Subject: Humanoid picker for a shop counter

Hello,

We are fitting out an automated shop for a retail chain. We need a humanoid upper body on a fixed pedestal, with a head, two arms and five-fingered hands. It will take bottles and packs from a shelf and hand them to customers. We expect to order 40 a year.

Each hand must carry 3 kg with the arm straight out. We need at least 560 mm from the shoulder's centre to the hand flange, and arm joints that turn at 130°/s or more. When gripping, a fingertip should press with at least 8 N. The shelf and the counter lie to either side, so the body must turn through at least 80° in all. The shoulders should stand 1.3 to 1.6 m above the floor.

The floor can't be drilled. The robot must stand free within a 900 mm circle, and must not tip with both loaded arms stretched out to any side. Our stair truck limits it to 90 kg. It works indoors at up to 30 °C, 12 hours a day, from a 230 V socket through a C14 inlet, rated 1,000 W.

The hands must come off at an ISO 9409-1-31.5-4-M5 flange, as we sometimes fit our own grippers. Our software needs two depth cameras, one looking down over the hands and one at chest height. Each is 90 × 25 × 25 mm, with two M3 threads 45 mm apart in its back and USB-C.

We need an emergency stop to ISO 13850 on the machine. After a stop or a power cut, the arms must hold up their load.

We aim at 65,000 euros each. We understand that you machine and assemble in house, and have suppliers for castings, sheet metal, mouldings, welding, printed and formed plastics, rubber, springs and electronics.

Kind regards,
Project lead, retail automation

## Design

**What the straight arm asks of each joint**

1. **Arm length.** I take 266 mm from shoulder to elbow, 236 to the wrist pitch axis, 76 to the wrist roll axis and 72 to the hand's seat: 650 mm. The ISO flange lies 46 mm past the wrist roll axis, at 624 mm. The load's centre in the palm then lies 732 mm from the shoulder.

2. **Holding torques.** The arm with its hand is estimated at 5.8 kg.
   - Shoulder: 3 × 9.81 × 0.732 = 21.5 N m for the load, plus 5.8 × 9.81 × 0.27 = 15.4 for the arm: 37 N m.
   - Elbow: 13.7 for the load and about 6 for the forearm and hand: 20 N m.
   - Wrist pitch: 3 × 9.81 × 0.23 = 6.8, plus 1.4: about 8 N m.

   In a 12-hour day these count as continuous torques.

**Seven axes, three drives**

3. **Seven axes an arm.** With six, each hand position fixes the elbow, which may then hit goods beside the one being picked. The pedestal can't step aside, so I pay for a seventh drive.

4. **Three drive sizes for fifteen axes.** They are rated at 40, 22 and 9 N m.
   - Large: waist, shoulder pitch and shoulder roll. Medium: arm twist and elbow. Small: forearm twist and both wrist axes.
   - One size throughout would be simpler to stock. But the motor, reducer, main bearing and brake of a large drive weigh 608 g, against 180 g for a small one, which has no brake. Three large ones in the forearm and wrist would add about 6 N m at the shoulder, and 37 + 6 exceeds 40.

5. **Inside a drive.** A frameless motor turns a 100:1 strain wave reducer, and a crossed roller bearing carries the output.
   - The large motor gives 0.55 × 100 × 0.75 = 41 N m, the medium 22.5 and the small 9.
   - At 150°/s the motor turns at 2,500 rpm.
   - Finished joint modules would save design work. They also carry their maker's margin fifteen times, so the price aim decides for component sets in our own housings.

6. **Brakes.** The large brake holds 0.75 × 100 = 75 N m and the medium 40 N m before friction, twice their loads. The small drives have none, which keeps the forearm and wrist short and light.

**Carrying an arm by one cheek**

7. **Links.** A yoke with two cheeks needs a second bearing and makes the joint wider. I use one cheek, 12 mm thick at the shoulder and 7.5 mm at the elbow, and let the crossed roller bearing take the tilting. The shoulder yoke's neck is 40 × 11 mm: 32 N m / 807 mm³ = 40 MPa. The wrist link's 5 mm cheek bears about 7 N m / 82 mm³ = 85 MPa, but has no slot there. The elbow yoke's neck governs by its slot: 31 × 8 mm less an 8 mm cable slot, so about 17 N m / 245 mm³ = 70 MPa. Even tripled at the slot's edge it swings by ±105 MPa, where aluminium 7075-T6 endures about 160 and yields at 500. The elbow's axis lies 7 mm ahead of the arm's tubes, so that they fold to 130°.

**Fifteen finger joints on six drives**

8. **Hand.** A motor at each joint would add nine actuators of 25 g and take up half of the shoulder's reserve. Instead, one linear actuator curls each digit through crossed links, and a servo swings the thumb. With the finger curled by 40° at each joint, the middle of the tip's pad presses with 180 N × 7 mm / 123 mm = 10 N, before friction. Screw and worm lock themselves, so the grip stays closed without power.

**Standing free on the floor**

9. **Base.** Six feet lie on a 700 mm circle under a steel plate, 780 mm across and 10 mm thick: 37.5 kg. The nearest tipping line is 263 mm from the column. Two 3 kg loads at 732 mm pull with 6 × 0.469 = 2.8 kg m, while the plate alone holds with 37.5 × 0.303 = 11.4. An aluminium plate would weigh a third as much and cost more per kilogram; here weight is useful.

10. **Column.** It is a 125 mm square aluminium tube with a 4 mm wall. Both loaded arms ahead bend it by about 0.2 mrad (75 N m × 0.9 m / EI). Its length puts the shoulders at 1,445 mm.

**Turning without slip rings**

11. **Cables.** Power and CAN run from drive to drive through hollow shafts with bores of 12, 10 and 7 mm. The waist needs only 80°, so the supply cable can twist in its hollow shaft, while the waist drive's bus and the stop cable hang in loops outside. These allow ±45°. A slip ring would add cost and wear. Another loop, in conduit, bridges each wrist.

12. **Supply and stop.** Two supplies in the base give 48 V at 750 W and 24 V at 200 W. One contact of the stop button turns the drive supply off. The other drops a relay in the torso, and the brakes fall in. The computers stay on. Two 60 mm fans cool the torso.

13. **Head.** Two bought 2 N m servos move the neck. The head's 0.9 kg at 0.12 m from the pitch axis needs at most about 1 N m. One depth camera sits on the crown, tilted 42° down, and the other looks out through the chest.

**Making 40 a year**

- *Drive housings, flanges, caps and shafts:* turned, then milled. Bearing seats share a chucking where they can.
- *Arm links, knuckles and palm frames:* milled from 7075-T6 billet, with corners that a cutter can reach.
- *Torso frame:* flat 6061-T6 plates, laser cut or milled, and screwed together.
- *Covers:* over thirty shapes in PA12, printed from powder and painted. At a guessed 5,000 euros a mould, thirty moulds would add 3,750 euros to each robot of the first year. The price aim therefore speaks against moulding. Walls are 1.6 to 2.5 mm, and posts stand where screws bear.
- *Base cover:* 812 mm across, so it is ABS sheet formed over one tool and routed.
- *Column:* sawn tube, with two milled flanges welded on.
- *Bought:* reducers, motors, bearings, brakes, encoder rings, finger actuators, neck servos, supplies, computers, cameras and fans.

**Order of assembly and service**

1. Build and test each drive on the bench.
2. Fit feet, supplies and column to the base plate, lower the cover over the column, then close skins and shroud.
3. Add collar, waist drive, torso frame, shoulder drives and electronics.
4. Lay the torso's main cables, fit the head, and close the torso.
5. Build each arm outward from the shoulder, threading the bus before each cover closes.
6. Assemble the hands and screw them to their adapters.

For service, most arm covers come off in halves. The forearm's is one tube that also holds the elbow covers, so the arm must first come apart at the cuff. A hand comes off with its cable unplugged inside the palm and four screws out at its adapter, and the adapter with four more at the ISO flange.

**Check against the brief**

The changes asked for below aren't in the model that follows. It can't be released without the higher stop button, the small drives' brakes and the guards on the cable loops.

- 3 kg with a straight arm: not yet sure. The sums give 37 of 40 N m at the shoulder, or 38 with the brakes asked for below, 20 of 22 at the elbow and 8 of 9 at the wrist. The reserve is small and the arm's weight an estimate, so a finished arm must be weighed; heating over 12 hours at 30 °C is to be tested.
- Reach: met, 624 mm to the ISO flange for the 560 asked.
- Joint speed: 150°/s by design against 130; to be tested under load.
- Fingertip force: not yet shown. In a grip, the 10 N at the pad's middle from 40° of curl can lose a fifth to friction in pins and links before it falls to 8 N; that loss is to be worked out and measured. A straight finger gives only 5 N. Holding a smooth 3 kg bottle is to be tested.
- Body turn: met, 90° where 80° is needed.
- Shoulder height: met, 1,445 mm, between 1,300 and 1,600.
- Footprint: met, 812 mm in a 900 mm circle.
- Tipping: met at rest; hard stops are to be tested.
- Mass: not yet sure, estimated at 81 of 90 kg. The six brakes add 0.4 kg and the guards more, so it must be summed again and the robot weighed.
- Supply: 230 V through a C14 inlet, met. The supplies can give 950 W, but the computers and fans take only 89 of the 200 W at 24 V. At a guessed efficiency of 90% the draw is (750 + 89) / 0.9 = 932 W of the 1,000, too close for a guess; to be worked out from the supplies' data and measured.
- Hand flange: screw circle, 20 mm recess and dowel met. Its face is not a full disc, so other grippers must centre in the recess. Question to the buyer: can all of yours do so?
- Both cameras: met, 90 × 25 × 25 mm with USB-C, held by two M3 threads 45 mm apart.
- Emergency stop: missed on position. The button is only 162 mm above the floor, where ISO 13850 recommends at least 0.6 m. The station must move up, but the arms may strike neither it nor a hand that reaches for it. On the column they could: a hanging arm's fingertips come down to 1,445 − 891 = 554 mm, and its wrist can swing them in to the column. So the station's place, and a zone that the arms keep out of, are still to be worked out together. The circuit has two contacts; its conformity is to be assessed.
- Arms hold their load without power: missed in part. Shoulder, upper arm and elbow hold; forearm twist and wrist sink. Their small drives need brakes of at least 2 × 8 / 100 = 0.16 N m. These lengthen the drives and, at the medium brake's 65 g each and 0.48 m out on average, add 3 × 0.065 × 9.81 × 0.48 = 0.9 N m at the shoulder, whose sum must be done again once they are chosen.
- 12 hours a day at 30 °C: open. The life of the reducers and twisting wires, and the heat of the supplies and computer, are to be worked out and tested.
- Price: not costed; quotes and machining times must be set against the 65,000 euros.

Two more trade-offs remain. The outside cable loops can snag, and a hanging arm can't use the 15° inward that it has when raised ahead: I have the controller stop it at 3°, short of the torso. The loops could catch a customer's hand or bag, so they need flexible guards, whose room at full turn is to be worked out. The arms could also strike or pinch a customer, and the model has no safety-rated sensor for people: a risk assessment must settle sensors, speeds and forces before release.

design.py (build123d, millimetres) builds the pieces and their assembly, and ends with product, the parts list, where each made piece names the folder of its shop programs. Its other words: bodies: what moves as one, the first standing still; joins: how the copies of a body hold; joints: a tree, each at 0 in the pose drawn; loops: pins that close a linkage; couples: gears, screws, belts and cables; order: each copy with the way it comes from, and how far; show: about six seconds of the product at work; yearly: how many are made in a year; spec: the ratings, loads, sizes and flows of such a product; drives: what moves each axis; tools: tool points with their payload; harnesses: wires and cables with their ends, holds and runs, cut to length. Part 1 of 4:

FILE: design.py
"""NAVIAI upper body on a pedestal: waist, two seven-axis arms, two hands with six drives each, and a two-axis neck."""

import math
from collections import defaultdict
from dataclasses import dataclass
from functools import cache

from build123d import *


# ---------------------------------------------------------------- skeleton
DECK_Z = 70
COLLAR_Z, COLLAR_TOP = 910, 948
WAIST_Z = 996
SHOULDER_X, SHOULDER_Z = 238, 1445
NECK_Y, NECK_Z = -6, 1618
A1_FACE = 62  # shoulder centre to the pitch drive's output
A3_FACE = 85  # shoulder centre to the twist drive's output
UPPER_ARM, FOREARM, WRIST, HAND_SEAT = 266, 236, 76, 72
ELBOW_OFFSET = 7  # the elbow's axis lies ahead of both tubes, so that they fold to 130 degrees
A5_FACE = 128  # elbow to the forearm drive's output
HAND_DROP = 79  # wrist roll axis to the adapter's lower edge
HAND_CLOCK = 35  # the hand is turned so far in its adapter
PEDESTAL_TURN = -45  # the chest faces a corner of the collar

# Rows of the sculpted skins: height, half width, front, back, fullness (2 an ellipse, 6 nearly square).
TORSO_ROWS = ((972, 120, -121, 97, 3.3), (1030, 134, -134, 110, 3.2), (1100, 148, -144, 126, 3), (1170, 160, -152, 137, 3), (1270, 168, -159, 146, 3),
              (1350, 170, -161, 146, 2.9), (1405, 170, -159, 140, 2.5), (1451, 167, -153, 128, 2), (1483, 148, -143, 110, 1.9), (1497, 126, -116, 92, 1.9),
              (1515, 102, -78, 70, 2), (1540, 74, -60, 54, 2), (1562, 56, -55, 46, 2), (1585, 46, -54, 42, 2), (1612, 43, -53, 41, 2))
HEAD_ROWS = ((1576, 48, -115, 30, 2.5), (1610, 63, -122, 62, 2.5), (1645, 75, -125, 80, 2.5), (1680, 81, -126, 90, 2.5), (1710, 83, -126, 92, 2.5),
             (1735, 82, -125, 90, 2.5), (1762, 73, -112, 80, 2.45), (1785, 56, -88, 61, 2.35), (1799, 35, -60, 37, 2.2), (1805, 12, -28, 4, 2))
SHROUD_ROWS = ((DECK_Z, 134, -232, 120, 6), (140, 119, -188, 108, 6), (220, 103, -146, 96, 6), (300, 89, -112, 86, 5.5), (370, 79, -88, 78, 5.5), (408, 76, -77, 76, 5.5))
CROWN_ROWS = ((408, 75, -75, 75, 5.5), (434, 73, -73, 73, 5.5), (451, 67, -67, 67, 6))
UPPER_ARM_ROWS = ((-245, 40, -43, 35, 5), (-225, 37, -28, 36, 3), (-208, 38, -30, 39, 2.3), (-187, 43, -37, 43, 2.05), (-166, 46, -45, 46, 2), (-135, 47, -47, 47, 2), (-86, 45.5, -45.5, 45.5, 2))
CUFF_ROWS = ((18, 40, -38, 38, 2.6), (42, 43, -43, 43, 2.2), (68, 46, -46, 46, 2), (88, 46.5, -46.5, 46.5, 2))
PALM_ROWS = ((-126, 15.5, -44, 44, 6), (-95, 16, -45, 45, 6), (-55, 17, -45, 44, 5), (-35, 17, -41, 41, 4), (-18, 18, -32, 33, 3), (-1, 19, -24, 24, 2.3))
# A fork is a domed barrel round its joint (radius, half length, fullness) above rows that run down into the limb.
SHOULDER_BARREL, SHOULDER_ROWS = (52, 66, 3.5), ((-85, 45.5, -45.5, 45.5, 2), (-68, 45.5, -47, 47, 2.05), (-52, 46, -54, 54, 2.3), (-35, 48.5, -61, 61, 2.8), (-16, 51, -65, 65, 3.3))
ELBOW_BARREL, ELBOW_ROWS = (42, 51, 4.4), ((-75, 46.5, -39.5, 53.5, 2), (-56, 46.5, -37, 50, 2.2), (-38, 48, -37, 44, 2.8), (-18, 50, -40, 42, 3.6))
WRIST_BARREL, WRIST_ROWS = (32, 44, 4.2), ((-62, 24, -20, 20, 3), (-50, 32, -20, 20, 3.4), (-39, 38, -21, 21, 4), (-26, 42, -26, 26, 4.2), (-12, 43.5, -31, 31, 4.2))
HAND_BARREL, HAND_FORK_ROWS = (32, 43, 4.6), ((-58, 27, -27, 27, 2), (-49, 27, -30, 30, 2.1), (-38, 27.5, -37, 37, 2.7), (-25, 29, -41, 41, 3.6), (-12, 31, -42.5, 42.5, 4.3))
ELBOW_R, WRIST_PITCH_R, WRIST_ROLL_R, COWL_R = 41, 34, 32, 47.5  # the drums between the forks' cheeks
ELBOW_HALF, WRIST_HALF, COWL_HALF = 27.5, 26, 33
COWL_END = 67.5  # from the shoulder's centre toward the torso
SKIN = 2  # wall of the arm and head covers
SHELL = 2.5  # wall of the torso shells and the shroud
SEAM = 0.4  # between two covers of one link
GAP = 1  # between covers that move on each other

DOWN = (Align.CENTER, Align.CENTER, Align.MAX)
UP = (Align.CENTER, Align.CENTER, Align.MIN)
X, Y, Z = Vector(1, 0, 0), Vector(0, 1, 0), Vector(0, 0, 1)
CLEAR = {2: 2.4, 2.5: 2.9, 3: 3.4, 4: 4.5, 5: 5.5, 6: 6.6, 8: 9, 10: 11}  # ISO 273, medium
PITCH = {2: 0.4, 2.5: 0.45, 3: 0.5, 4: 0.7, 5: 0.8, 6: 1, 8: 1.25, 10: 1.5}
CAP_HEAD = {2: 3.8, 2.5: 4.5, 3: 5.5, 4: 7, 5: 8.5, 6: 10, 8: 13, 10: 16}  # ISO 4762
HEX_KEY = {2: 1.5, 2.5: 2, 3: 2.5, 4: 3, 5: 4, 6: 5, 8: 6, 10: 8}


# ---------------------------------------------------------------- features, each added to the part that is being built
def polar(r, angle):
    return r * math.cos(math.radians(angle)), r * math.sin(math.radians(angle))


def circle_of(diameter, count, start=0):
    return [polar(diameter / 2, start + 360 * k / count) for k in range(count)]


def grid(us, vs):
    return [(u, v) for u in us for v in vs]


def across(axis, at):
    """The sketch plane square to an axis; its coordinates are (y, z), (x, z) or (x, y)."""
    return {"x": Plane.YZ.offset(at), "y": Plane.XZ.offset(-at), "z": Plane.XY.offset(at)}[axis]


def slab(sketch, axis, start, end, mode=Mode.ADD):
    return extrude(across(axis, start) * sketch, amount=abs(end - start), dir={"x": X, "y": Y, "z": Z}[axis] * math.copysign(1, end - start), mode=mode)


def outline(points, radius=0):
    """A polygon; a corner is rounded by its own third number, or else by radius."""
    with BuildSketch(mode=Mode.PRIVATE) as shape:
        with BuildLine():
            Polyline([p[:2] for p in points], close=True)
        make_face()
        for p in points:
            if r := (p[2] if len(p) > 2 else radius):
                fillet(shape.vertices().sort_by_distance((*p[:2], 0))[0], r)
    return shape.sketch


def panel(u0, u1, v0, v1, radius=0):
    return outline([(u0, v0), (u1, v0), (u1, v1), (u0, v1)], radius)


def discs(diameter, centres=((0, 0),)):
    with BuildSketch(mode=Mode.PRIVATE) as shape:
        with Locations(*centres):
            Circle(diameter / 2)
    return shape.sketch


def lobe(a, ra, b, rb):
    """Two circles and the tangents between them."""
    way, spread = math.degrees(math.atan2(b[1] - a[1], b[0] - a[0])), math.degrees(math.acos((ra - rb) / math.dist(a, b)))
    on = lambda centre, r, angle: Vector(*centre) + Vector(*polar(r, way + angle))
    with BuildSketch(mode=Mode.PRIVATE) as shape:
        with BuildLine():
            ThreePointArc(on(a, ra, spread), on(a, ra, 180), on(a, ra, -spread))
            Line(on(a, ra, -spread), on(b, rb, -spread))
            ThreePointArc(on(b, rb, -spread), on(b, rb, 0), on(b, rb, spread))
            Line(on(b, rb, spread), on(a, ra, spread))
        make_face()
    return shape.sketch


def boss(diameter, axis, start, end, centres=((0, 0),)):
    slab(discs(diameter, centres), axis, start, end)


def bore(diameter, axis, start, end, centres=((0, 0),)):
    slab(discs(diameter, centres), axis, start, end, Mode.SUBTRACT)


def pocket(sketch, axis, start, end):
    slab(sketch, axis, start, end, Mode.SUBTRACT)


def keep(sketch, axis, start=-500, end=500):
    slab(sketch, axis, start, end, Mode.INTERSECT)


def keep_half(axis, side):
    keep(panel(-500, 500, -500, 2000), axis, side * SEAM / 2, side * 500)


def turned(profile, mode=Mode.ADD):
    """Revolves a profile of (diameter, z) about z; a third number chamfers that corner."""
    with BuildSketch(Plane.XZ, mode=Mode.PRIVATE) as section:
        with BuildLine():
            Polyline([(p[0] / 2, p[1]) for p in profile], close=True)
        make_face()
        for d, z, size in (p for p in profile if len(p) > 2):
            chamfer(section.vertices().sort_by_distance((d / 2, z, 0))[0], size)
    revolve(section.sketch, Axis.Z, mode=mode)


def ring(inner, outer, start, end, mode=Mode.ADD):
    turned([(inner, start), (outer, start), (outer, end), (inner, end)], mode)


def facing(point, way):
    """A place at a point, its z along a way."""
    return Plane(origin=point, z_dir=way).location


def spokes(diameter, z, angles):
    """Places round z that look outward."""
    return [facing((*polar(diameter / 2, a), z), (*polar(1, a), 0)) for a in angles]


def pegs(places, diameter, start, end, mode=Mode.ADD):
    """A cylinder along the z of each place."""
    with Locations(*(place * Pos(0, 0, start) for place in places)):
        Cylinder(diameter / 2, end - start, align=UP, mode=mode)


def screw_seats(places, d, grip, depth=80):
    """A clearance hole and a counterbore at each place where a head bears."""
    pegs(places, CLEAR[d], -grip - 1, 1, Mode.SUBTRACT)
    pegs(places, CAP_HEAD[d] + 0.9, 0, depth, Mode.SUBTRACT)


# ---------------------------------------------------------------- sculpted skins
def even(rows, count):
    """Rows at even steps, on curves that pass through the given ones and never overshoot them."""
    steps = [math.hypot(b[0] - a[0], max(abs(v - u) for u, v in zip(a[1:4], b[1:4]))) for a, b in zip(rows, rows[1:])]
    rates = [[(v - u) / h for u, v in zip(a, b)] for a, b, h in zip(rows, rows[1:], steps)]
    slopes = [rates[0], *([2 * p * q / (p + q) if p * q > 0 else 0 for p, q in zip(a, b)] for a, b in zip(rates, rates[1:])), rates[-1]]
    out = []
    for i in range(count):
        s, k = i * sum(steps) / (count - 1), 0
        while k < len(steps) - 1 and s > steps[k]:
            s, k = s - steps[k], k + 1
        t, h = s / steps[k], steps[k]
        out.append([(1 + 2 * t) * (1 - t) ** 2 * a + t * (1 - t) ** 2 * h * p + t * t * (3 - 2 * t) * b + t * t * (t - 1) * h * q
                    for a, b, p, q in zip(rows[k], rows[k + 1], slopes[k], slopes[k + 1])])
    return out


def section(z, half, front, back, fullness, count=24):
    points = []
    for c, s in circle_of(2, count, 60):
        r = (abs(c) ** fullness + abs(s) ** fullness) ** (-1 / fullness)
        points.append(Vector(half * r * c, (front + back) / 2 + (back - front) / 2 * r * s, z))
    return points


@cache
def skin(rows, wall=0, shut=""):
    """A smooth solid through the rows. With a wall it is the room inside, which runs out at each end but the one that is shut ("top" or "bottom")."""
    net = [section(*row) for row in even(rows, 2 * len(rows))]
    wires = []
    for i, points in enumerate(net):
        below, above = net[max(i - 1, 0)], net[min(i + 1, len(net) - 1)]
        moved = [p - (points[(k + 1) % len(points)] - points[k - 1]).cross(above[k] - below[k]).normalized() * wall for k, p in enumerate(points)]
        if wall and i in (0, len(net) - 1):
            way, end = (1, "top") if i else (-1, "bottom")
            moved = [Vector(p.X, p.Y, points[0].Z + way * (-wall if end == shut else 0.3)) for p in moved]
        wires.append(Wire([Edge.make_spline(moved, periodic=True, parameters=list(range(len(moved) + 1)))]))
    return Solid.make_loft(wires)


def stand_in(rows, sketch, axis, start, end):
    """Adds a post or rib that runs out in the skin's wall."""
    with BuildPart(mode=Mode.PRIVATE) as post:
        slab(sketch, axis, start, end)
        add(skin(rows, 1), mode=Mode.INTERSECT)
    add(post.part)


def barrel(size, axis, way=1):
    """Rows that close a skin upward (or downward) as a domed barrel about x or y."""
    radius, half, fullness = size
    rows = []
    for angle in (0, 18, 36, 52, 66, 77, 85):
        chord, z = polar(radius, angle)
        length = half * (1 - (z / radius) ** fullness) ** (1 / fullness)
        wide, deep = (length, chord) if axis == "x" else (chord, length)
        rows.append((way * z, wide, -deep, deep, fullness - (fullness - 2.7) * (z / radius) ** 2 * (way > 0)))
    return tuple(rows[::way])


def shifted(rows, y, z):
    return tuple((h + z, half, front + y, back + y, n) for h, half, front, back, n in rows)


SHOULDER_SKIN = SHOULDER_ROWS + barrel(SHOULDER_BARREL, "y")
UPPER_ARM_SKIN = shifted(barrel((ELBOW_R, 43, 7), "x", -1), -ELBOW_OFFSET, -UPPER_ARM) + UPPER_ARM_ROWS
ELBOW_SKIN = ELBOW_ROWS + barrel(ELBOW_BARREL, "x")
CUFF_SKIN = barrel((WRIST_PITCH_R, 39, 7), "x", -1) + CUFF_ROWS
WRIST_SKIN = WRIST_ROWS + barrel(WRIST_BARREL, "x")
HAND_FORK_SKIN = HAND_FORK_ROWS + barrel(HAND_BARREL, "y")


# ---------------------------------------------------------------- standard parts
# Cap screws are class 12.9. Every thread in metal, but for those that carry the earth, goes together with medium thread locker, which is not drawn
def hex_socket(across_flats, top, depth):
    with BuildSketch(mode=Mode.PRIVATE) as key:
        RegularPolygon(across_flats / 2, 6, major_radius=False)
    pocket(key.sketch, "z", top, top - depth)


def make_cap_screw(d, length):
    with BuildPart() as screw:
        turned([(0, -length), (d, -length), (d, 0), (CAP_HEAD[d], 0), (CAP_HEAD[d], d), (0, d)])
        hex_socket(HEX_KEY[d], d, 0.55 * d)
    return screw.part


def make_button_screw(d, length):
    with BuildPart() as screw:
        turned([(0, -length), (d, -length), (d, 0), (1.88 * d, 0), (1.72 * d, 0.22 * d), (0.9 * d, 0.55 * d), (0, 0.55 * d)])
        hex_socket(0.62 * d, 0.55 * d, 0.35 * d)
    return screw.part


def make_flat_screw(d, length):
    with BuildPart() as screw:
        turned([(0, -length), (d, -length), (d, -0.62 * d), (2.24 * d, 0), (0, 0)])
        hex_socket(0.65 * d, 0, 0.45 * d)
    return screw.part


def make_pin(d, length):
    with BuildPart() as pin:
        turned([(0, 0), (d, 0, d / 10), (d, length, d / 10), (0, length)])
    return pin.part


def make_plain_ring(inner, outer, width):
    with BuildPart() as part:
        ring(inner, outer, 0, width)
    return part.part


BOOT = 7  # the hole that a cable boot sits in


def make_boot(inside, length):
    with BuildPart() as boot:
        turned([(inside, -length), (BOOT - BOND, -length), (BOOT - BOND, 0), (inside + 1.5, 3), (inside, 3)])
    return boot.part


CLIP_BORE, CLIP_LOOP = 8.2, (-10, 5.1)


def make_cable_clip():
    with BuildPart() as clip:
        slab(panel(CLIP_LOOP[0], 5, 0, 2) + discs(2 * CLIP_LOOP[1], [CLIP_LOOP]), "y", -5, 5)
        bore(CLIP_BORE, "y", -5, 5, [CLIP_LOOP])
        bore(CLEAR[4], "z", 0, 2)
    return clip.part


def make_inner_race(inner, outer, width):
    pitch, ridge = (inner + outer) / 2 - 0.05, (outer - inner) / 10
    with BuildPart() as race:
        turned([(inner, 0), (pitch, 0), (pitch, width / 2 - ridge), (pitch + 2 * ridge, width / 2), (pitch, width / 2 + ridge), (pitch, width), (inner, width)])
    return race.part


def make_outer_race(inner, outer, width):
    pitch, ridge = (inner + outer) / 2 + 0.05, (outer - inner) / 10
    with BuildPart() as race:
        turned([(outer, 0), (pitch, 0), (pitch, width / 2 - ridge), (pitch + 2 * ridge, width / 2), (pitch, width / 2 + ridge), (pitch, width), (outer, width)])
    return race.part


# ---------------------------------------------------------------- joint drives in three sizes
# z runs from the output face back to the board. Each motor gives the drive's rated torque through 100 to 1 at 75 %, and the peak is left for speeding up.
# With the reducer's own friction the brakes hold 112 and 60 N m: three times the outstretched arm with 3 kg. The small drives have none, and sink without power.
NUT_Z, ROLLER_Z = 1.5, 5.5  # the ring nut lies between the housing's front and the crossed roller bearing
NUT_PITCH = 0.5
BALL_WIDTH = 4  # 67 series
END_TURNS = 4  # windings beyond the stack
BRAKE_WIDTH = 10
CAP_PLATE, CAP_POST, LEAD_HOLE = 2, 4.7, 3.8
BOARD = 1.6
FLAT = 0.4  # depth of the flats by which the rotor shaft turns the wave generator and the brake's hub
BOND, SLIP = 0.05, 0.03  # play of a bonded seat, and of one that must also centre a hub
SEAL_SQUEEZE = 0.3  # on the diameter, at the lip and in the nut


@dataclass(frozen=True)
class Drive:
    name: str
    frame: int  # strain wave size, 100 to 1
    rated: float
    peak: float
    body: float
    neck: float
    mount: tuple  # bolt circle and count of the M3 screws in the step
    spline: tuple  # outside, width, bolt circle, count
    cup: tuple  # pitch diameter, length to the spline, boss, boss thickness
    cup_screws: tuple  # bolt circle, count, thread, length
    web: float
    pilot: float
    output: tuple  # bolt circle, thread
    roller: tuple  # bore, outside, width
    seal: tuple  # bore, outside
    motor: tuple  # outside, stack, stator bore, rotor bore, N m
    ball: tuple  # bore, outside, width
    tube: tuple  # bore, outside
    brake: tuple  # outside, N m
    grams: tuple  # circular spline, flexspline, wave generator, stator, rotor, crossed roller bearing, brake

    spline_z = property(lambda s: s.web + s.cup[1])
    seat = property(lambda s: s.spline_z + s.spline[1])
    step = property(lambda s: s.seat + 8)
    front_ball = property(lambda s: s.seat + 1.6)
    stack_z = property(lambda s: s.seat + 7.2)
    winding_end = property(lambda s: s.stack_z + s.motor[1] + END_TURNS)
    back = property(lambda s: s.winding_end + 1.3 + (BRAKE_WIDTH if s.brake else 0))
    cap_back = property(lambda s: s.back + CAP_PLATE)
    rear_ball = property(lambda s: s.cap_back - 1.3 - BALL_WIDTH)
    board_z = property(lambda s: s.cap_back + CAP_POST)
    ring_top = property(lambda s: s.board_z - 2.3)
    thread = property(lambda s: s.roller[1] + 2)
    lead_r = property(lambda s: s.motor[0] / 2 - 2.5)
    mount_holes = property(lambda s: circle_of(*s.mount, 180 / s.mount[1]))
    spline_holes = property(lambda s: circle_of(*s.spline[2:]))
    cup_holes = property(lambda s: circle_of(*s.cup_screws[:2]))
    posts = property(lambda s: circle_of(s.neck - 5, 3, 90))
    brake_holes = property(lambda s: circle_of(s.brake[0] - 6, 3, 90))
    output_holes = property(lambda s: circle_of(s.output[0], 6)[0 if s.brake else 1:])
    dowel = property(lambda s: polar(s.output[0] / 2, 90 if s.brake else 0))
    motor_leads = property(lambda s: [polar(s.lead_r, 270 + k * math.degrees(2.6 / s.lead_r)) for k in (-1, 0, 1)])
    sockets = property(lambda s: [(4 if s.brake else 1, s.tube[1] / 2 + 8), (s.neck / 2 - (8 if s.brake else 6), 0)])  # bus in and out, both open toward -x
    sensors = property(lambda s: [(-s.tube[1] / 2 - 3.6, 0), (s.tube[1] / 2 + 10, 0)])  # under the board, over the output's and the motor's encoder ring
    brake_leads = property(lambda s: [(2.5 - s.brake[0] / 2, y) for y in (-1.2, 1.2)])
    lead_holes = property(lambda s: [s.motor_leads[1]] + ([(s.brake_leads[0][0], 0)] if s.brake else []))


LARGE = Drive("Large", 20, rated=40, peak=80, body=82, neck=69, mount=(75, 8), spline=(70, 7.5, 62, 12), cup=(50.8, 21.5, 32, 3.5), cup_screws=(24, 8, 5, 10),
              web=7, pilot=18, output=(46, 4), roller=(60, 76, 8), seal=(64, 71), motor=(60, 10, 41, 33, 0.55), ball=(17, 23, BALL_WIDTH), tube=(12, 13),
              brake=(50, 0.75), grams=(105, 50, 75, 138, 50, 90, 100))
MEDIUM = Drive("Medium", 17, rated=22, peak=50, body=72, neck=59, mount=(65, 6), spline=(60, 6.5, 54, 12), cup=(43.2, 21.5, 27, 3.5), cup_screws=(19.5, 8, 4, 10),
               web=7, pilot=14, output=(38, 4), roller=(50, 66, 8), seal=(54, 61), motor=(50, 8, 33, 26, 0.3), ball=(15, 21, BALL_WIDTH), tube=(10, 11),
               brake=(42, 0.4), grams=(65, 30, 42, 70, 24, 80, 65))
SMALL = Drive("Small", 14, rated=9, peak=20, body=59, neck=47, mount=(53, 6), spline=(50, 6, 44, 6), cup=(35.6, 18.5, 23, 3), cup_screws=(17, 6, 3, 8),
              web=5.5, pilot=12, output=(31, 3), roller=(40, 53, 6), seal=(43, 48), motor=(38, 8, 24, 17, 0.12), ball=(12, 18, BALL_WIDTH), tube=(7, 8),
              brake=(), grams=(42, 18, 25, 42, 15, 38, 0))


def make_housing(s):
    seat_end, motor = ROLLER_Z + s.roller[2], s.motor[0]
    with BuildPart() as housing:
        turned([(s.thread, NUT_Z, 0.3), (s.body, NUT_Z, 0.5), (s.body, s.step, 0.3), (s.neck - 0.04, s.step), (s.neck - 0.04, s.back, 0.3), (motor, s.back, 0.3),
                (motor, s.stack_z), (motor - 3, s.stack_z), (motor - 3, s.seat + 2.7), (s.ball[1] + 4, s.seat + 2.7), (s.ball[1] + 4, s.front_ball + BALL_WIDTH),
                (s.ball[1] + 0.03, s.front_ball + BALL_WIDTH, 0.3), (s.ball[1] + 0.03, s.front_ball), (s.ball[1] - 2, s.front_ball), (s.ball[1] - 2, s.seat + 0.7),
                (s.cup[0] + 2, s.seat + 0.7), (s.cup[0] + 2, s.seat), (s.spline[0], s.seat), (s.spline[0], seat_end, 0.3), (s.roller[1], seat_end),
                (s.roller[1], ROLLER_Z + 1.2), (s.thread + 0.3, ROLLER_Z + 1.2), (s.thread + 0.3, ROLLER_Z - 0.3), (s.thread, ROLLER_Z - 0.3)])
        ring(s.spline[0] + 3, s.body + 1, seat_end + 2.5, s.step - 8.5, Mode.SUBTRACT)  # waisted to save mass
        if s.brake:
            ring(motor + 3, s.body, s.step + 7, s.back - 7.5, Mode.SUBTRACT)
        bore(3, "z", s.seat, s.seat + 7, s.spline_holes)
        bore(3, "z", s.step, s.step - 6.5, s.mount_holes)
        bore(2, "z", s.back, s.back - 5.5, s.posts)
    return housing.part


def make_output_flange(s):
    """Its holes open into the grease: the dowel shuts one, the screws with their sealing locker the rest."""
    journal, seat_end, mouth = s.roller[0] + 0.01, ROLLER_Z + s.roller[2], s.tube[0] + 2 + BOND
    with BuildPart() as flange:
        turned([(mouth, -2), (s.pilot - 0.03, -2, 0.4), (s.pilot - 0.03, 0), (journal, 0, 0.4), (journal, seat_end), (s.roller[0] + 3, seat_end),
                (s.roller[0] + 3, seat_end + 1.5), (s.roller[0] - 3, seat_end + 1.5), (s.roller[0] - 3, s.web), (s.tube[1] + BOND, s.web, 0.3),
                (s.tube[1] + BOND, 0.5), (s.tube[0] + 0.5, 0.5), (s.tube[0] + 0.5, -0.5), (mouth, -0.5)])
        bore(s.cup_screws[2], "z", 0, s.web, s.cup_holes)
        bore(s.output[1], "z", 0, s.web, s.output_holes)
        bore(3, "z", 0, s.web, [s.dowel])
    return flange.part


def make_mouth_ring(s):
    """The cable bends over it where it leaves the wire tube."""
    with BuildPart() as liner:
        turned([(s.tube[0], -2, 0.5), (s.tube[0] + 2, -2), (s.tube[0] + 2, -0.5), (s.tube[0], -0.5)])
    return liner.part


def make_seal_sleeve(s):
    """The lip runs on it, and the link clamps the bearing's inner ring through it."""
    with BuildPart() as sleeve:
        turned([(s.roller[0] + BOND, 0), (s.seal[0], 0, 0.5), (s.seal[0], ROLLER_Z), (s.roller[0] + BOND, ROLLER_Z, 0.3)])
    return sleeve.part


def make_ring_nut(s):
    with BuildPart() as nut:
        turned([(s.seal[1], NUT_Z, 0.3), (s.thread, NUT_Z, 0.3), (s.thread, ROLLER_Z, 0.3), (s.seal[1], ROLLER_Z)])
        bore(1.5, "z", NUT_Z, NUT_Z + 2, circle_of((s.seal[1] + s.thread) / 2 - 0.2, 2))  # for the pin spanner
    return nut.part


def make_lip_seal(s):
    inner, outer = s.seal
    lip, rim = inner - SEAL_SQUEEZE, outer + SEAL_SQUEEZE
    with BuildPart() as seal:
        turned([(inner + 1, 2), (rim, 2), (rim, 5, 0.3), (outer - 1.5, 5), (outer - 1.5, 2.8), (inner + 2, 2.8), (inner + 1.2, 4.8), (lip, 4.8), (lip, 4.2)])
    return seal.part


def make_rotor_shaft(s):
    journal, plug, collar = s.ball[0] + 0.01, s.ball[0] - 1 - SLIP, s.ball[0] + 1.5 - SLIP
    hub, hub_start, hub_end, inside = s.motor[3] - BOND, s.stack_z + 1, s.stack_z + s.motor[1] - 1, s.tube[1] + 1
    with BuildPart() as shaft:
        turned([(inside, s.spline_z), (plug, s.spline_z, 0.3), (plug, s.seat - 0.3), (journal, s.seat - 0.3, 0.2), (journal, s.front_ball + BALL_WIDTH),
                (collar, s.front_ball + BALL_WIDTH), (collar, hub_start), (hub, hub_start, 0.3), (hub, hub_end, 0.3), (collar, hub_end), (collar, s.rear_ball, 0.2),
                (journal, s.rear_ball), (journal, s.rear_ball + BALL_WIDTH), (s.ball[0] - 1, s.rear_ball + BALL_WIDTH), (s.ball[0] - 1, s.ring_top - 1.5, 0.2), (inside, s.ring_top - 1.5)])
        pocket(panel(-10, 10, plug / 2 - FLAT, 20), "z", s.spline_z, s.seat - 0.3)
        if s.brake:
            pocket(panel(-10, 10, collar / 2 - FLAT, 20), "z", hub_end, s.rear_ball)
    return shaft.part


def make_wire_tube(s):
    with BuildPart() as tube:
        ring(*s.tube, 0.5, s.ring_top)
    return tube.part


def make_rear_cap(s):
    with BuildPart() as cap:
        turned([(s.ball[1], s.rear_ball, 0.3), (s.ball[1] + 2.5, s.rear_ball), (s.ball[1] + 2.5, s.back), (s.neck - 0.2, s.back), (s.neck - 0.2, s.cap_back),
                (s.ball[1] - 2, s.cap_back), (s.ball[1] - 2, s.cap_back - 0.8), (s.ball[1], s.cap_back - 0.8)])
        ring(s.ball[1] + 2, s.motor[0] - 0.03, s.back - 0.8, s.back)  # spigot in the housing's bore
        boss(4.4, "z", s.cap_back, s.board_z, s.posts)
        bore(2.2, "z", s.back, s.board_z, s.posts)
        bore(LEAD_HOLE, "z", s.back - 1, s.cap_back, s.lead_holes)
        if s.brake:
            bore(2.2, "z", s.back - 1, s.cap_back, s.brake_holes)
    return cap.part


def make_lead_bush():
    with BuildPart() as bush:
        turned([(3, -CAP_PLATE - 0.7), (LEAD_HOLE - BOND, -CAP_PLATE - 0.7), (LEAD_HOLE - BOND, 0), (4.8, 0), (4.8, 0.4), (3, 0.4, 0.3)])
    return bush.part


def make_drive_board(s):
    with BuildPart() as board:
        ring(s.tube[1] + 1, s.neck - 0.2, 0, BOARD)
        bore(2.2, "z", 0, BOARD, s.posts)
        if s.brake:
            bore(1.7, "z", 0, BOARD, [(x - 2.5, y + side * 3.75) for x, y in s.sockets for side in (-1, 1)])  # pegs of the Nano-Fit headers
    return board.part


def make_circular_spline(s):
    with BuildPart() as spline:
        ring(s.cup[0] + 0.1, s.spline[0] - 0.02, s.spline_z, s.seat)
        bore(3.4, "z", s.spline_z, s.seat, s.spline_holes)
    return spline.part


def make_flexspline(s):
    pitch, _, hub, thick = s.cup
    with BuildPart() as cup:
        turned([(s.tube[1] + BOND, s.web), (hub, s.web), (hub, s.web + 1), (pitch - 0.1, s.web + 1, 0.8), (pitch - 0.1, s.seat), (pitch - 1.3, s.seat),
                (pitch - 1.3, s.web + 1.6, 0.5), (hub, s.web + 1.6), (hub, s.web + thick), (s.tube[1] + BOND, s.web + thick)])
        bore(CLEAR[s.cup_screws[2]], "z", s.web, s.web + thick, s.cup_holes)
    return cup.part


def bore_flat(diameter, start, end):
    slab(panel(-3, 3, diameter / 2 - FLAT, diameter / 2 + FLAT), "z", start, end)


def make_wave_generator(s):
    with BuildPart() as plug:
        ring(s.ball[0] - 1, s.cup[0] - 1.4, s.spline_z, s.seat - 0.3)
        bore_flat(s.ball[0] - 1, s.spline_z, s.seat - 0.3)
        ring(0.76 * s.cup[0], 0.88 * s.cup[0], s.spline_z, s.spline_z + 1.5, Mode.SUBTRACT)  # between the races of its thin bearing
    return plug.part


def make_stator(s):
    outside, stack, inside = s.motor[:3]
    with BuildPart() as stator:
        ring(inside, outside - BOND, s.stack_z, s.stack_z + stack)
        turned([(inside + 2, s.stack_z - END_TURNS, 1), (outside - 4, s.stack_z - END_TURNS, 1), (outside - 4, s.winding_end), (inside + 2, s.winding_end, 1)])
    return stator.part


def make_magnet_rotor(s):
    with BuildPart() as rotor:
        ring(s.motor[3], s.motor[2] - 0.8, s.stack_z - 1, s.stack_z + s.motor[1] + 1)
    return rotor.part


def make_brake_body(s):
    top = s.back - 0.8
    with BuildPart() as body:
        ring(s.ball[1] + 3, s.brake[0], top - BRAKE_WIDTH, top)
        ring(s.ball[1], s.brake[0] - 9, top - 8.55, top - 6.95, Mode.SUBTRACT)
        bore(2, "z", top, top - 5, s.brake_holes)
    return body.part


def make_brake_disc(s):
    top = s.back - 0.8
    with BuildPart() as disc:
        ring(s.ball[0] + 1.5, s.ball[0] + 5, s.stack_z + s.motor[1] - 1, top - 6)
        bore_flat(s.ball[0] + 1.5, s.stack_z + s.motor[1] - 1, top - 6)
        ring(s.ball[0] + 3, s.brake[0] - 10, top - 8.5, top - 7)
    return disc.part


def make_motor_encoder_ring(s):
    """Its narrow track has as many poles as the motor, and lies well outside the output ring's field."""
    inside = s.ball[0] - 1 + BOND
    with BuildPart() as encoder:
        turned([(inside, s.rear_ball + BALL_WIDTH), (s.ball[0] + 1.5, s.rear_ball + BALL_WIDTH), (s.ball[0] + 1.5, s.cap_back + 0.3), (s.tube[1] + 19, s.cap_back + 0.3),
                (s.tube[1] + 19, s.ring_top), (s.tube[1] + 14, s.ring_top), (s.tube[1] + 14, s.ring_top - 1.5), (inside, s.ring_top - 1.5)])
    return encoder.part


def make_output_encoder_ring(s):
    with BuildPart() as encoder:
        ring(s.tube[1] + BOND, s.tube[1] + 10, s.ring_top - 1.2, s.ring_top)
    return encoder.part


# ---------------------------------------------------------------- arm links, milled from billet
# Both arms share every piece. Each is built round the joint at its upper end, the torso toward -x and the front toward -y.
A2_FACE, A4_FACE, A6_FACE, A7_FACE = 35, 36, 27.5, 26.5  # from the arm's middle to the output faces
LINK_LARGE, LINK_MEDIUM, LINK_SMALL = 8, 6, 5  # plates on the outputs, under the screws' heads
SHOULDER_CHEEK, ELBOW_CHEEK = 12, 7.5  # each yoke carries the arm by one cheek, in which the heads are sunk
RING_THICK, RING_THIN = 7, 5  # rings that the drives are bolted to
A2_RING, A4_RING, A6_RING, A7_RING = LARGE.step - A2_FACE, MEDIUM.step - A4_FACE, SMALL.step - A6_FACE, SMALL.step - A7_FACE
A3_RING, A5_RING = -A3_FACE - MEDIUM.step, SMALL.step - A5_FACE
CUFF_TOP = FOREARM - A5_FACE
ELBOW = (-ELBOW_OFFSET, -UPPER_ARM)
COVER_SCREW, COVER_TAP, COVER_GRIP = 2.5, 6, 2
# Where the covers are screwed to the links: the face's distance from the middle, and the holes.
COWL_FIX = 31, grid([LINK_LARGE / 2 - A1_FACE], (-10, 10))
SHOULDER_FIX = 22, grid((-26, 26), [-80])
UPPER_ARM_FIX = A4_RING + RING_THICK, [(30, -208)]
CUFF_FIX = A6_RING + RING_THIN, grid((-21, 21), [80])
WRIST_FIX = A6_FACE + LINK_SMALL, grid((-5, 5), [-39])
HAND_FORK_FIX = 15, grid((-18, 18), [-41])
BAND_SCREWS = [Pos(0, ELBOW_OFFSET) * place for place in spokes(91, A5_RING + RING_THICK / 2, range(0, 360, 36))]
UPPER_ARM_SCREWS = spokes(89, -96, [22.5 + 45 * k for k in range(8)])
SHOULDER_BOOT, WRIST_LOOP_TOP, WRIST_LOOP_END = -45, facing((-15.5, 39.5, 28), (-0.5, 0.85, 0)), facing((0, 22, -40.5), (0, 1, 0))
TOOL_FACE, TOOL_SCREWS, TOOL_DOWEL = -46, circle_of(31.5, 4, 45), (0, -15.75)  # ISO 9409-1-31.5-4-M5
TOOL_RECESS, HAND_SPIGOT = 20, 44
HAND_SCREWS = spokes(52, 3.5, range(45, 360, 90))


def flare(radius, a, b):
    """A circle round the origin, run out by tangents to the edge from a to b (anticlockwise)."""
    touch = lambda p, way: polar(radius, math.degrees(math.atan2(p[1], p[0]) + way * math.acos(radius / math.hypot(*p))))
    with BuildSketch(mode=Mode.PRIVATE) as shape:
        with BuildLine():
            Polyline(touch(a, -1), a, b, touch(b, 1))
            ThreePointArc(touch(b, 1), (Vector(*a) + Vector(*b)).normalized() * -radius, touch(a, -1))
        make_face()
    return shape.sketch


def swung(points, angle, centre=(0, 0)):
    c, s = polar(1, angle)
    return [(centre[0] + c * u - s * v, centre[1] + s * u + c * v) for u, v in points]


def output_seat(s, axis, start, end, angle=0, sunk_to=None):
    """The pilot bore, screw holes and dowel hole that meet a drive's output flange."""
    bore(s.pilot, axis, start, end)
    bore(CLEAR[s.output[1]], axis, start, end, swung(s.output_holes, angle))
    if sunk_to is not None:
        bore(CAP_HEAD[s.output[1]] + 0.9, axis, end, sunk_to, swung(s.output_holes, angle))
    bore(3.05, axis, start, end, swung([s.dowel], angle))


def drive_seat(s, axis, start, end, angle=0, centre=(0, 0)):
    """The bore for a drive's neck, and the screw holes to its step."""
    bore(s.neck, axis, start, end, [centre])
    bore(CLEAR[3], axis, start, end, swung(s.mount_holes, angle, centre))


def cover_taps(fix, axis):
    face, holes = fix
    for side in (-1, 1):
        bore(COVER_SCREW, axis, side * face, side * (face - COVER_TAP), holes)


def make_shoulder_bracket():
    foot, half = LINK_LARGE - A1_FACE, COWL_FIX[0]
    with BuildPart() as link:
        slab(panel(-half, half, -half, half, 14), "x", -A1_FACE, foot)
        slab(flare(LARGE.body / 2, (foot, half), (foot, -half)), "y", A2_RING, A2_RING + RING_THICK)
        output_seat(LARGE, "x", -A1_FACE, foot, 90)
        drive_seat(LARGE, "y", A2_RING, A2_RING + RING_THICK)
        bore(BOOT, "y", A2_RING, A2_RING + RING_THICK, [(SHOULDER_BOOT, 0)])
        cover_taps(COWL_FIX, "z")
    return link.part


def make_shoulder_yoke():
    outer, top = -A2_FACE - SHOULDER_CHEEK, 10 - A3_FACE
    with BuildPart() as link:
        slab(outline([(outer, 31), (outer, -48, 10), (-37, -69, 20), (-37, -A3_FACE), (-22, -A3_FACE), (-22, top), (-26, top, 3.5), (-26, -54, 2), (-A2_FACE, -50, 6), (-A2_FACE, 31)]), "x", -31, 31)
        keep(flare(31, (-20, -58), (20, -58)) + panel(-20, 20, -A3_FACE, -58), "y")
        slab(panel(-30, 30, -SHOULDER_FIX[0], SHOULDER_FIX[0], 2), "z", -A3_FACE, top)
        output_seat(LARGE, "y", -A2_FACE, outer, sunk_to=-A2_FACE - LINK_LARGE)
        output_seat(MEDIUM, "z", -A3_FACE, top, 90)
        pocket(panel(-4, 4, -62, 0, 3), "y", outer, outer + 3)  # cable groove
        pocket(panel(-4, 4, -66, -50, 3), "y", outer, -25)
        bore(2.6, "y", outer, -A2_FACE, grid((-7, 7), [-45]))  # tie holes
        cover_taps(SHOULDER_FIX, "y")
    return link.part


def make_upper_arm_link():
    half, under = UPPER_ARM_FIX[0], A3_RING - RING_THIN
    with BuildPart() as link:
        slab(outline([(-39.5, under), (-39.5, -168, 20), (-22, -212, 20), (-22, -233, 6), (-32, -241), (-20, -266), (27, -266), (39.5, -168, 20), (39.5, under)]), "x", -half, half)
        boss(MEDIUM.body, "x", A4_RING, half, [ELBOW])
        pocket(outline([(-34.5, under, 4.5), (-34.5, -168, 10), (-27, -186, 6), (32, -186, 6), (34.5, -168, 10), (34.5, under, 4.5)]), "x", -half, half)
        pocket(outline([(-30, -178), (-18, -210, 10), (-18, -260), (22, -260), (26, -200, 10), (33, -178)]), "x", -half, A4_RING)
        pocket(panel(-60, 60, -310, -228), "x", -half, A4_RING)
        slab(flare(MEDIUM.body / 2, (half, 39.5), (-half, 39.5)) + flare(MEDIUM.body / 2, (-half, -39.5), (half, -39.5)), "z", under, A3_RING)
        drive_seat(MEDIUM, "z", under, A3_RING, 90)
        drive_seat(MEDIUM, "x", A4_RING, half, 90, ELBOW)
        bore(12, "x", A4_RING, half, grid((-7, 13), [-203]))  # tie bridge
        cover_taps(UPPER_ARM_FIX, "x")
    return link.part


def make_cover_ring():
    with BuildPart() as collar:
        turned([(MEDIUM.body + BOND, -99, 0.3), (81, -99, 0.3), (81, -93, 0.3), (MEDIUM.body + BOND, -93, 0.3)])
        pegs(UPPER_ARM_SCREWS, COVER_SCREW, -10, 0, Mode.SUBTRACT)
    return collar.part


def make_elbow_yoke():
    outer, top, centre = -A4_FACE - ELBOW_CHEEK, A5_RING + RING_THICK, (0, ELBOW_OFFSET)
    with BuildPart() as link:
        slab(outline([(outer, 26), (outer, -34, 20), (-38, -60, 20), (-38, top), (-30, top), (-30, -44, 2), (-A4_FACE, -38, 6), (-A4_FACE, 26)]), "y", -26, 26)
        keep(flare(26, (-10, -56), (21, -56)) + panel(-10, 21, top, -56), "x")
        boss(84, "z", A5_RING, top, [centre])
        output_seat(MEDIUM, "x", -A4_FACE, outer, sunk_to=-A4_FACE - LINK_MEDIUM)
        drive_seat(SMALL, "z", A5_RING, top, 0, centre)
        bore(11, "z", A5_RING, top, swung([polar(35, a) for a in range(-126, 127, 36)], 0, centre))
        pocket(panel(-4, 4, -54, 0, 3), "x", outer, outer + 2.5)  # cable groove
        pocket(panel(-4, 4, -60, -43, 3), "x", outer, -29)
        bore(2.6, "x", outer, -A4_FACE, grid((-7, 7), [-33]))  # tie holes
        pegs(BAND_SCREWS, COVER_SCREW, -10, 0, Mode.SUBTRACT)
    return link.part


def make_forearm_link():
    """Built round the wrist pitch axis."""
    half, under = CUFF_FIX[0], CUFF_TOP - LINK_SMALL
    side = [(20, 18), (20, 71, 4), (24.5, 76, 2), (24.5, 84, 2), (22.5, 89, 4), (22.5, under)]
    with BuildPart() as link:
        slab(outline(side + [(-p[0], *p[1:]) for p in side[::-1]]), "x", -half, half)
        slab(flare(SMALL.body / 2, (20, 34), (-20, 34)), "x", A6_RING, half)
        pocket(panel(-17.5, 17.5, 0, 95) + panel(-30, 30, 0, 34), "x", -half, A6_RING)
        pocket(panel(-20, 20, 88, under, 3.5), "x", -half, A6_RING + 0.5)  # room for the screws' heads
        slab(panel(-21, 21, -22.5, 22.5, 5), "z", under, CUFF_TOP)
        output_seat(SMALL, "z", under, CUFF_TOP)
        drive_seat(SMALL, "x", A6_RING, half, 90)
        pocket(panel(-11, 11, 58, 92, 8), "x", A6_RING, half)
        bore(8.5, "x", A6_RING, half, grid((-8, 8), [44]))  # tie bridge
        cover_taps(CUFF_FIX, "x")
    return link.part


def make_wrist_link():
    outer, front, centre = WRIST_FIX[0], -A7_RING - RING_THIN, (0, -WRIST)
    with BuildPart() as link:
        slab(flare(21, (-9, -36), (9, -36)), "x", -outer, -A6_FACE)
        slab(outline([(-A6_FACE, -36, 2.2), (-A6_FACE, -30), (-outer, -30), (-outer, -42), (-29, -46), (29, -46), (outer, -42), (outer, -36)]), "y", -9, 9)
        slab(panel(-15, 15, -46, -36), "y", front, -9)
        slab(Pos(*centre) * flare(SMALL.body / 2, (15, 30), (-15, 30)), "y", front, -A7_RING)
        output_seat(SMALL, "x", -outer, -A6_FACE)
        drive_seat(SMALL, "y", front, -A7_RING, 90, centre)
        pocket(panel(-4, 4, -50.5, -38.5, 2.5), "y", front, 9)  # cable way
        cover_taps(WRIST_FIX, "x")
    return link.part


def make_tool_flange():
    outer = A7_FACE + LINK_SMALL
    with BuildPart() as link:
        slab(flare(21, (-11, -33.5), (11, -33.5)), "y", A7_FACE, outer)
        slab(outline([(-21.5, -15, 1.5), (-12.5, -15, 2.5), (-10, -21, 3), (10, -21, 3), (12.5, -15, 2.5), (21.5, -15, 1.5), (21.5, 15, 1.5), (12.5, 15, 2.2), (11, 20, 4), (11, outer),
                      (-11, outer), (-11, 20, 4), (-12.5, 15, 2.2), (-21.5, 15, 1.5)]), "z", TOOL_FACE, -33.5)
        pocket(panel(-12, 12, 27.5, 40), "z", TOOL_FACE, -40)
        output_seat(SMALL, "y", A7_FACE, outer)
        bore(TOOL_RECESS, "z", TOOL_FACE, -33.5)
        bore(5, "z", TOOL_FACE, -33.5, [*TOOL_SCREWS, TOOL_DOWEL])
        pocket(panel(-3.5, 3.5, -38, 0, 3), "y", outer, outer - 2)  # cable groove
        pocket(panel(-3.5, 3.5, -42, -30, 3), "y", outer, 9)
        cover_taps(HAND_FORK_FIX, "y")
    return link.part


def make_wrist_adapter():
    """Built in the hand's frame, z = 0 at its lower edge."""
    top, seat = HAND_DROP + TOOL_FACE, HAND_DROP - HAND_SEAT
    with BuildPart() as adapter:
        turned([(14, top + 3, 0.5), (TOOL_RECESS - 0.03, top + 3, 0.5), (TOOL_RECESS - 0.03, top), (45, top, 0.5), (45, 20.5), (52, 20.5, 0.5), (52, 0, 0.3), (HAND_SPIGOT, 0, 0.3), (HAND_SPIGOT, seat),
                (41, seat), (41, top - 4), (14, top - 4, 0.5)])
        bore(CLEAR[5], "z", top, top - 4, swung(TOOL_SCREWS, -HAND_CLOCK))
        bore(5.05, "z", top, top - 4, swung([TOOL_DOWEL], -HAND_CLOCK))
        countersinks(HAND_SCREWS, 2.5, 5)
    return adapter.part


def countersinks(places, d, depth):
    """Holes for ISO 10642 screws whose heads end at the places."""
    pegs(places, CLEAR[d], -depth, 0, Mode.SUBTRACT)
    with Locations(*places):
        Cone(0.5 * d, 1.12 * d, 0.62 * d, align=DOWN, mode=Mode.SUBTRACT)


# ---------------------------------------------------------------- arm covers, printed in halves
def cover_screws(fix, axis, side):
    face, holes = fix
    plane = across(axis, side * (face + COVER_GRIP))
    return [facing(plane.from_local_coords(hole), {"x": X, "y": Y, "z": Z}[axis] * side) for hole in holes]


def cover_bosses(fix, axis, side):
    """Leaves posts standing in a cover's room."""
    bore(7.5, axis, side * fix[0], side * 200, fix[1])


def make_shoulder_cowl():
    """The upper half; turned over, it is the lower."""
    def hood(wall):
        with BuildPart(mode=Mode.PRIVATE) as solid:
            boss(91 - 2 * wall, "x", -COWL_END - wall, 0)
            for side in (-1, 1):
                pocket(panel(-SHOULDER_BARREL[0] - 1.5 - wall, 10, -60, 60), "y", side * (COWL_HALF - wall), side * 60)
            boss(2 * (COWL_R - wall), "y", wall - COWL_HALF, COWL_HALF - wall)
            if wall:
                cover_bosses(COWL_FIX, "z", 1)
        return solid.part

    with BuildPart() as cover:
        add(hood(0))
        add(hood(SKIN), mode=Mode.SUBTRACT)
        bore(2 * COWL_R - 5, "y", -40, 40)
        keep_half("z", 1)
        screw_seats(cover_screws(COWL_FIX, "z", 1), COVER_SCREW, COVER_GRIP)
    return cover.part


def make_shoulder_cover(side):
    slot = COWL_HALF + GAP
    with BuildPart() as cover:
        add(skin(SHOULDER_SKIN))
        with BuildPart(mode=Mode.SUBTRACT):
            add(skin(SHOULDER_SKIN, SKIN, "top"))
            cover_bosses(SHOULDER_FIX, "y", side)
        keep_half("y", side)
        pocket(panel(-slot, slot, -29, 90, 16), "x", 0, 70)
        pocket(panel(-slot, slot, -66, 90, 12), "x", -70, 0)
        screw_seats(cover_screws(SHOULDER_FIX, "y", side), COVER_SCREW, COVER_GRIP)
    return cover.part


def make_upper_arm_cover(side):
    with BuildPart() as cover:
        add(skin(UPPER_ARM_SKIN))
        pocket(lobe(ELBOW, ELBOW_BARREL[0] + 5, (-90, -245), 60), "x", side * ELBOW_HALF, side * 60)
        add(skin(UPPER_ARM_SKIN, SKIN, "bottom"), mode=Mode.SUBTRACT)
        ring(81, 90, -100, -92)  # rib on the cover ring
        keep_half("x", side)
        stand_in(UPPER_ARM_SKIN, discs(7.5, UPPER_ARM_FIX[1]), "x", side * UPPER_ARM_FIX[0], side * 60)
        screw_seats(cover_screws(UPPER_ARM_FIX, "x", side), COVER_SCREW, COVER_GRIP)
        screw_seats(UPPER_ARM_SCREWS, COVER_SCREW, 4, 5)
    return cover.part


def make_elbow_cover(side):
    slot = ELBOW_HALF + GAP
    crook = lambda wall: outline([(-60, -95 - 2 * wall), (-18 + wall, -46 - wall), (-18 + wall, -44), (-60, -44)])
    with BuildPart() as cover:
        add(skin(ELBOW_SKIN))
        boss(88, "z", -73, A5_RING, [(0, ELBOW_OFFSET)])  # lip under the band
        pocket(crook(0), "x", -slot, slot)
        with BuildPart(mode=Mode.SUBTRACT):
            add(skin(ELBOW_SKIN, SKIN, "top"))
            pocket(panel(-60, 60, -60, 60), "z", -90, -72.5)
            boss(84, "z", -72, -95, [(0, ELBOW_OFFSET)])
            pocket(crook(SKIN), "x", -slot - SKIN, slot + SKIN)
        keep_half("x", side)
        pocket(panel(-slot, slot, -50, 90, 3), "y", -70, 70)
        pegs(BAND_SCREWS, CLEAR[COVER_SCREW], -5, 0, Mode.SUBTRACT)
    return cover.part


def make_forearm_sleeve():
    with BuildPart() as sleeve:
        turned([(88.5, -75.4), (93.5, -75.4, 0.6), (93.5, -97, 0.8), (89, -97), (89, -147), (85, -147), (85, -93), (88.5, -91)])
        screw_seats([Pos(0, -ELBOW_OFFSET) * place for place in BAND_SCREWS], COVER_SCREW, 2, 5)
    return sleeve.part


def make_cuff_cover(side):
    with BuildPart() as cover:
        add(skin(CUFF_SKIN))
        with BuildPart(mode=Mode.SUBTRACT):
            add(skin(CUFF_SKIN, SKIN, "bottom"))
            cover_bosses(CUFF_FIX, "x", side)
        keep_half("x", side)
        pocket(panel(-60, 60, -60, WRIST_BARREL[0] + 5, 30), "x", side * WRIST_HALF, side * 60)
        pocket(panel(-17, 17, 54, 66, 2.5), "y", -60, -30)  # service window
        pegs([WRIST_LOOP_TOP], BOOT, -8, 12, Mode.SUBTRACT)
        screw_seats(cover_screws(CUFF_FIX, "x", side), COVER_SCREW, COVER_GRIP)
    return cover.part


def make_wrist_cover(side):
    slot, centre = WRIST_HALF + GAP, [(0, -WRIST)]
    with BuildPart() as cover:
        add(skin(WRIST_SKIN))
        boss(2 * WRIST_ROLL_R, "y", -WRIST_HALF, WRIST_HALF, centre)
        with BuildPart(mode=Mode.SUBTRACT):
            add(skin(WRIST_SKIN, 1.6, "top"))
            cover_bosses(WRIST_FIX, "x", side)
        bore(SMALL.body + 1.6, "y", -40, 40, centre)
        keep_half("x", side)
        pocket(outline([(-60, 60), (-60, -34), (-12, -35.5), (12, -35.5), (60, -34), (60, 60)]), "x", -slot, slot)
        pegs([WRIST_LOOP_END], BOOT, -6, 8, Mode.SUBTRACT)
        screw_seats(cover_screws(WRIST_FIX, "x", side), COVER_SCREW, COVER_GRIP)
    return cover.part


def make_hand_fork_cover(side):
    slot = WRIST_HALF + GAP
    with BuildPart() as cover:
        add(skin(HAND_FORK_SKIN))
        with BuildPart(mode=Mode.SUBTRACT):
            add(skin(HAND_FORK_SKIN, 1.6, "top"))
            cover_bosses(HAND_FORK_FIX, "y", side)
        keep_half("y", side)
        pocket(discs(2 * (WRIST_ROLL_R + GAP)) + panel(-50, 50, -22, 50), "y", -slot, slot)
        screw_seats(cover_screws(HAND_FORK_FIX, "y", side), COVER_SCREW, COVER_GRIP)
    return cover.part


# ---------------------------------------------------------------- hands
# The right hand is drawn: z = 0 at the adapter's lower edge, the palm toward +x, the thumb toward -y. A finger has its knuckle at the origin.
KNUCKLE_X = -3
KNUCKLES = {"index": (-32, -114), "middle": (-10.7, -120), "ring": (10.7, -114), "little": (32, -107)}
PROXIMAL, MIDDLE, DISTAL, THUMB_PROXIMAL = 44, 38, 32, 35
FINGER_BACK, FINGER_FRONT, FINGER_HALF, EAR_R, TONGUE_HALF, SLOT_HALF = -8.5, 7.5, 8, 8, 5, 1.9
CURL, THUMB_CURL, THUMB_OPEN = 85, 50, 50
LINK_ARM, ROD_ARM, LINK_THICK = 5, 7, 1.5  # crossed links curl the three segments alike
LINK_ANCHOR, LINK_CRANK, ROD_PIN = polar(LINK_ARM, 180 + CURL / 2), polar(LINK_ARM, -CURL / 2), polar(ROD_ARM, -CURL / 2)
ACTUATOR, ACTUATOR_Z, ACTUATOR_HOLES = 12, (19, 61), [(0, 36), (0, 54)]
KNUCKLE_HOLES = grid((-5.2, 5.2), [14.5])
PAD = 2

PIVOT_PIN, LINK_PIN = 3, 2  # hardened: the first link pulls with up to 240 N
PIN_RUNS, PIN_BOND = 0.25, 0.2  # play of a pin in a printed hole that it turns in, or is bonded into
PALM_PLATE, PALM_RAIL, PALM_WALL = 4, 42, 1.8
THUMB_AXIS, THUMB_ROOT = (15, -25), Pos(-42, 0, -65) * Rot(0, 17, 0)
SERVO_TOP, SERVO_HOLES = -12, grid([THUMB_AXIS[1]], (-22, -33))
HORN_TOP, HORN_HOLES = SERVO_TOP + 3.5, circle_of(9, 4, 45)
THUMB_LUG, HORN_GRIP = 8, 5  # the lug on the horn, and what is left of it under the screws' heads
HAND_BOARD, HAND_BOARD_AT, HAND_BOARD_HOLES = (34, 38), (1, 5, -26), grid((-14, 14), [16]) + [(0, -6)]
HAND_SOCKETS = grid((-12, -4, 4, 12), [-15.5]) + grid((-11, 11), [-8])
PALM_SCREWS = {-1: grid([-5], (-65, -92)), 1: [(4, -74)]}
PALM_PADS = {"Palm pad": (16.9, 8, -84, 48, 22), "Heel pad": (18, 18, -46, 18, 40)}  # face, middle, width, height
HAND_INSERT = (-12, 12, -40, 20, 10)


def finger_blank(length, tip=False):
    """The segment's outer form, without the tongue at its upper joint."""
    relief = 2 - FINGER_BACK - 1
    slab(outline([(FINGER_BACK, -FINGER_HALF, 5.5), (FINGER_FRONT, -FINGER_HALF, 1.5), (FINGER_FRONT, FINGER_HALF, 1.5), (FINGER_BACK, FINGER_HALF, 5.5)]), "z", 0, -length - EAR_R)
    top = [(FINGER_FRONT + 1, -relief - 1), (0, 0), (-6, -4), (-10, -4)]
    if tip:
        keep(outline([*top, (-10, -12), (-5, -length, 6), (FINGER_FRONT + 1, -length, 4)]), "y")
        keep(outline([(-9, 10), (-9, -length, 8), (9, -length, 8), (9, 10)]), "x")
    else:
        keep(outline([*top, (-10, 4 - length), (-6, 4 - length), (0, -length), (FINGER_FRONT + 1, relief + 1 - length)]) + discs(2 * EAR_R, [(0, -length)]), "y")
    bore(2 * EAR_R + 1, "y", -10, 10)


def fork_end(z, anchor, crank, play=PIN_BOND):
    """Holes in a fork's ears: for the pivot, for the pin that anchors a link, and to push the crank pin through into the tongue."""
    bore(PIVOT_PIN + play, "y", -10, 10, [(0, z)])
    bore(3.4 if crank == ROD_PIN else LINK_PIN + 0.6, "y", -10, 10, [(crank[0], crank[1] + z)])
    if anchor:
        bore(LINK_PIN + play, "y", -10, 10, [(anchor[0], anchor[1] + z)])


def anchor_slot():
    with BuildSketch(mode=Mode.PRIVATE) as slot:
        with BuildLine(mode=Mode.PRIVATE):
            arc = CenterArc((0, 0), LINK_ARM, 178 - CURL / 2, CURL + 4)
        SlotArc(arc, LINK_PIN + 0.6)
    pocket(slot.sketch, "y", -10, 10)


def make_phalanx(length, rod_angle=None, last_fork=False):
    """With rod_angle it is the first segment, which the actuator pulls; else a link turns it. The two links run in lanes on either side of the middle."""
    with BuildPart() as segment:
        finger_blank(length)
        boss(2 * EAR_R + (2.6 if rod_angle is not None else 0), "y", -TONGUE_HALF, TONGUE_HALF)
        slab(panel(-5.5, 5.5, -11, 0), "y", -TONGUE_HALF, TONGUE_HALF)
        bore(2 * EAR_R + 1, "y", -TONGUE_HALF - 0.3, TONGUE_HALF + 0.3, [(0, -length)])
        pocket(panel(-10, 11, -6, 10) + panel(-6.5, 11, -9.5, 0), "y", -SLOT_HALF, SLOT_HALF)
        pocket(panel(-6.5, 6.4, -length, 0), "y", 0, SLOT_HALF if rod_angle is None else -SLOT_HALF)
        bore(PIVOT_PIN + PIN_RUNS, "y", -10, 10)
        bore(LINK_PIN + PIN_BOND, "y", -10, 10, [LINK_CRANK if rod_angle is None else polar(ROD_ARM, rod_angle)])
        anchor_slot()
        fork_end(-length, None if last_fork else LINK_ANCHOR, LINK_CRANK)
    return segment.part


def make_finger_proximal():
    return make_phalanx(PROXIMAL, -CURL / 2)


def make_finger_middle():
    return make_phalanx(MIDDLE, last_fork=True)


def make_thumb_proximal():
    return make_phalanx(THUMB_PROXIMAL, THUMB_OPEN - CURL / 2, last_fork=True)


def make_fingertip():
    with BuildPart() as segment:
        finger_blank(DISTAL, tip=True)
        boss(2 * EAR_R, "y", -TONGUE_HALF, TONGUE_HALF)
        slab(panel(-5.5, 5.5, -11, 0), "y", -TONGUE_HALF, TONGUE_HALF)
        pocket(panel(-10, 11, -7, 10), "y", -SLOT_HALF, SLOT_HALF)
        bore(PIVOT_PIN + PIN_RUNS, "y", -10, 10)
        bore(LINK_PIN + PIN_BOND, "y", -10, 10, [LINK_CRANK])
    return segment.part


def link_span(length):
    return LINK_CRANK[0] - LINK_ANCHOR[0], -length


def make_finger_link(length):
    ends = [(0, 0), (math.hypot(*link_span(length)), 0)]
    with BuildPart() as link:
        slab(discs(4.8, ends) + panel(0, ends[1][0], -1.3, 1.3), "z", 0, LINK_THICK)
        bore(LINK_PIN + 0.05, "z", 0, LINK_THICK, ends)
    return link.part


def make_grip_pad(width, height, radius):
    with BuildPart() as pad:
        slab(panel(-width / 2, width / 2, -height / 2, height / 2, radius), "z", 0, PAD)
    return pad.part


def make_knuckle():
    top = ACTUATOR_Z[0] - 0.5
    with BuildPart() as knuckle:
        slab(discs(2 * EAR_R) + outline([polar(EAR_R, 127), polar(EAR_R, 25), (5.3, 7.6, 2.2), (9, 11.5), (9, top), (0, top), (0, 10, 2.2)]), "y", -FINGER_HALF, FINGER_HALF)
        pocket(panel(-TONGUE_HALF - 0.3, TONGUE_HALF + 0.3, -12, 11), "x", -10, 10)
        pocket(panel(-2.4, 2.4, 0, 20), "x", 3.5, 10)  # for the rod
        fork_end(0, LINK_ANCHOR, ROD_PIN, play=BOND)
        bore(2, "x", 0, 9, KNUCKLE_HOLES)
    return knuckle.part


def make_finger_actuator_case():
    with BuildPart() as case:
        slab(panel(0, ACTUATOR, -ACTUATOR / 2, ACTUATOR / 2, 1.5), "z", *ACTUATOR_Z)
        bore(4.1, "z", ACTUATOR_Z[0], ACTUATOR_Z[0] + 22, [(ACTUATOR / 2, 0)])
        bore(2, "x", 0, 3.6, ACTUATOR_HOLES)
    return case.part
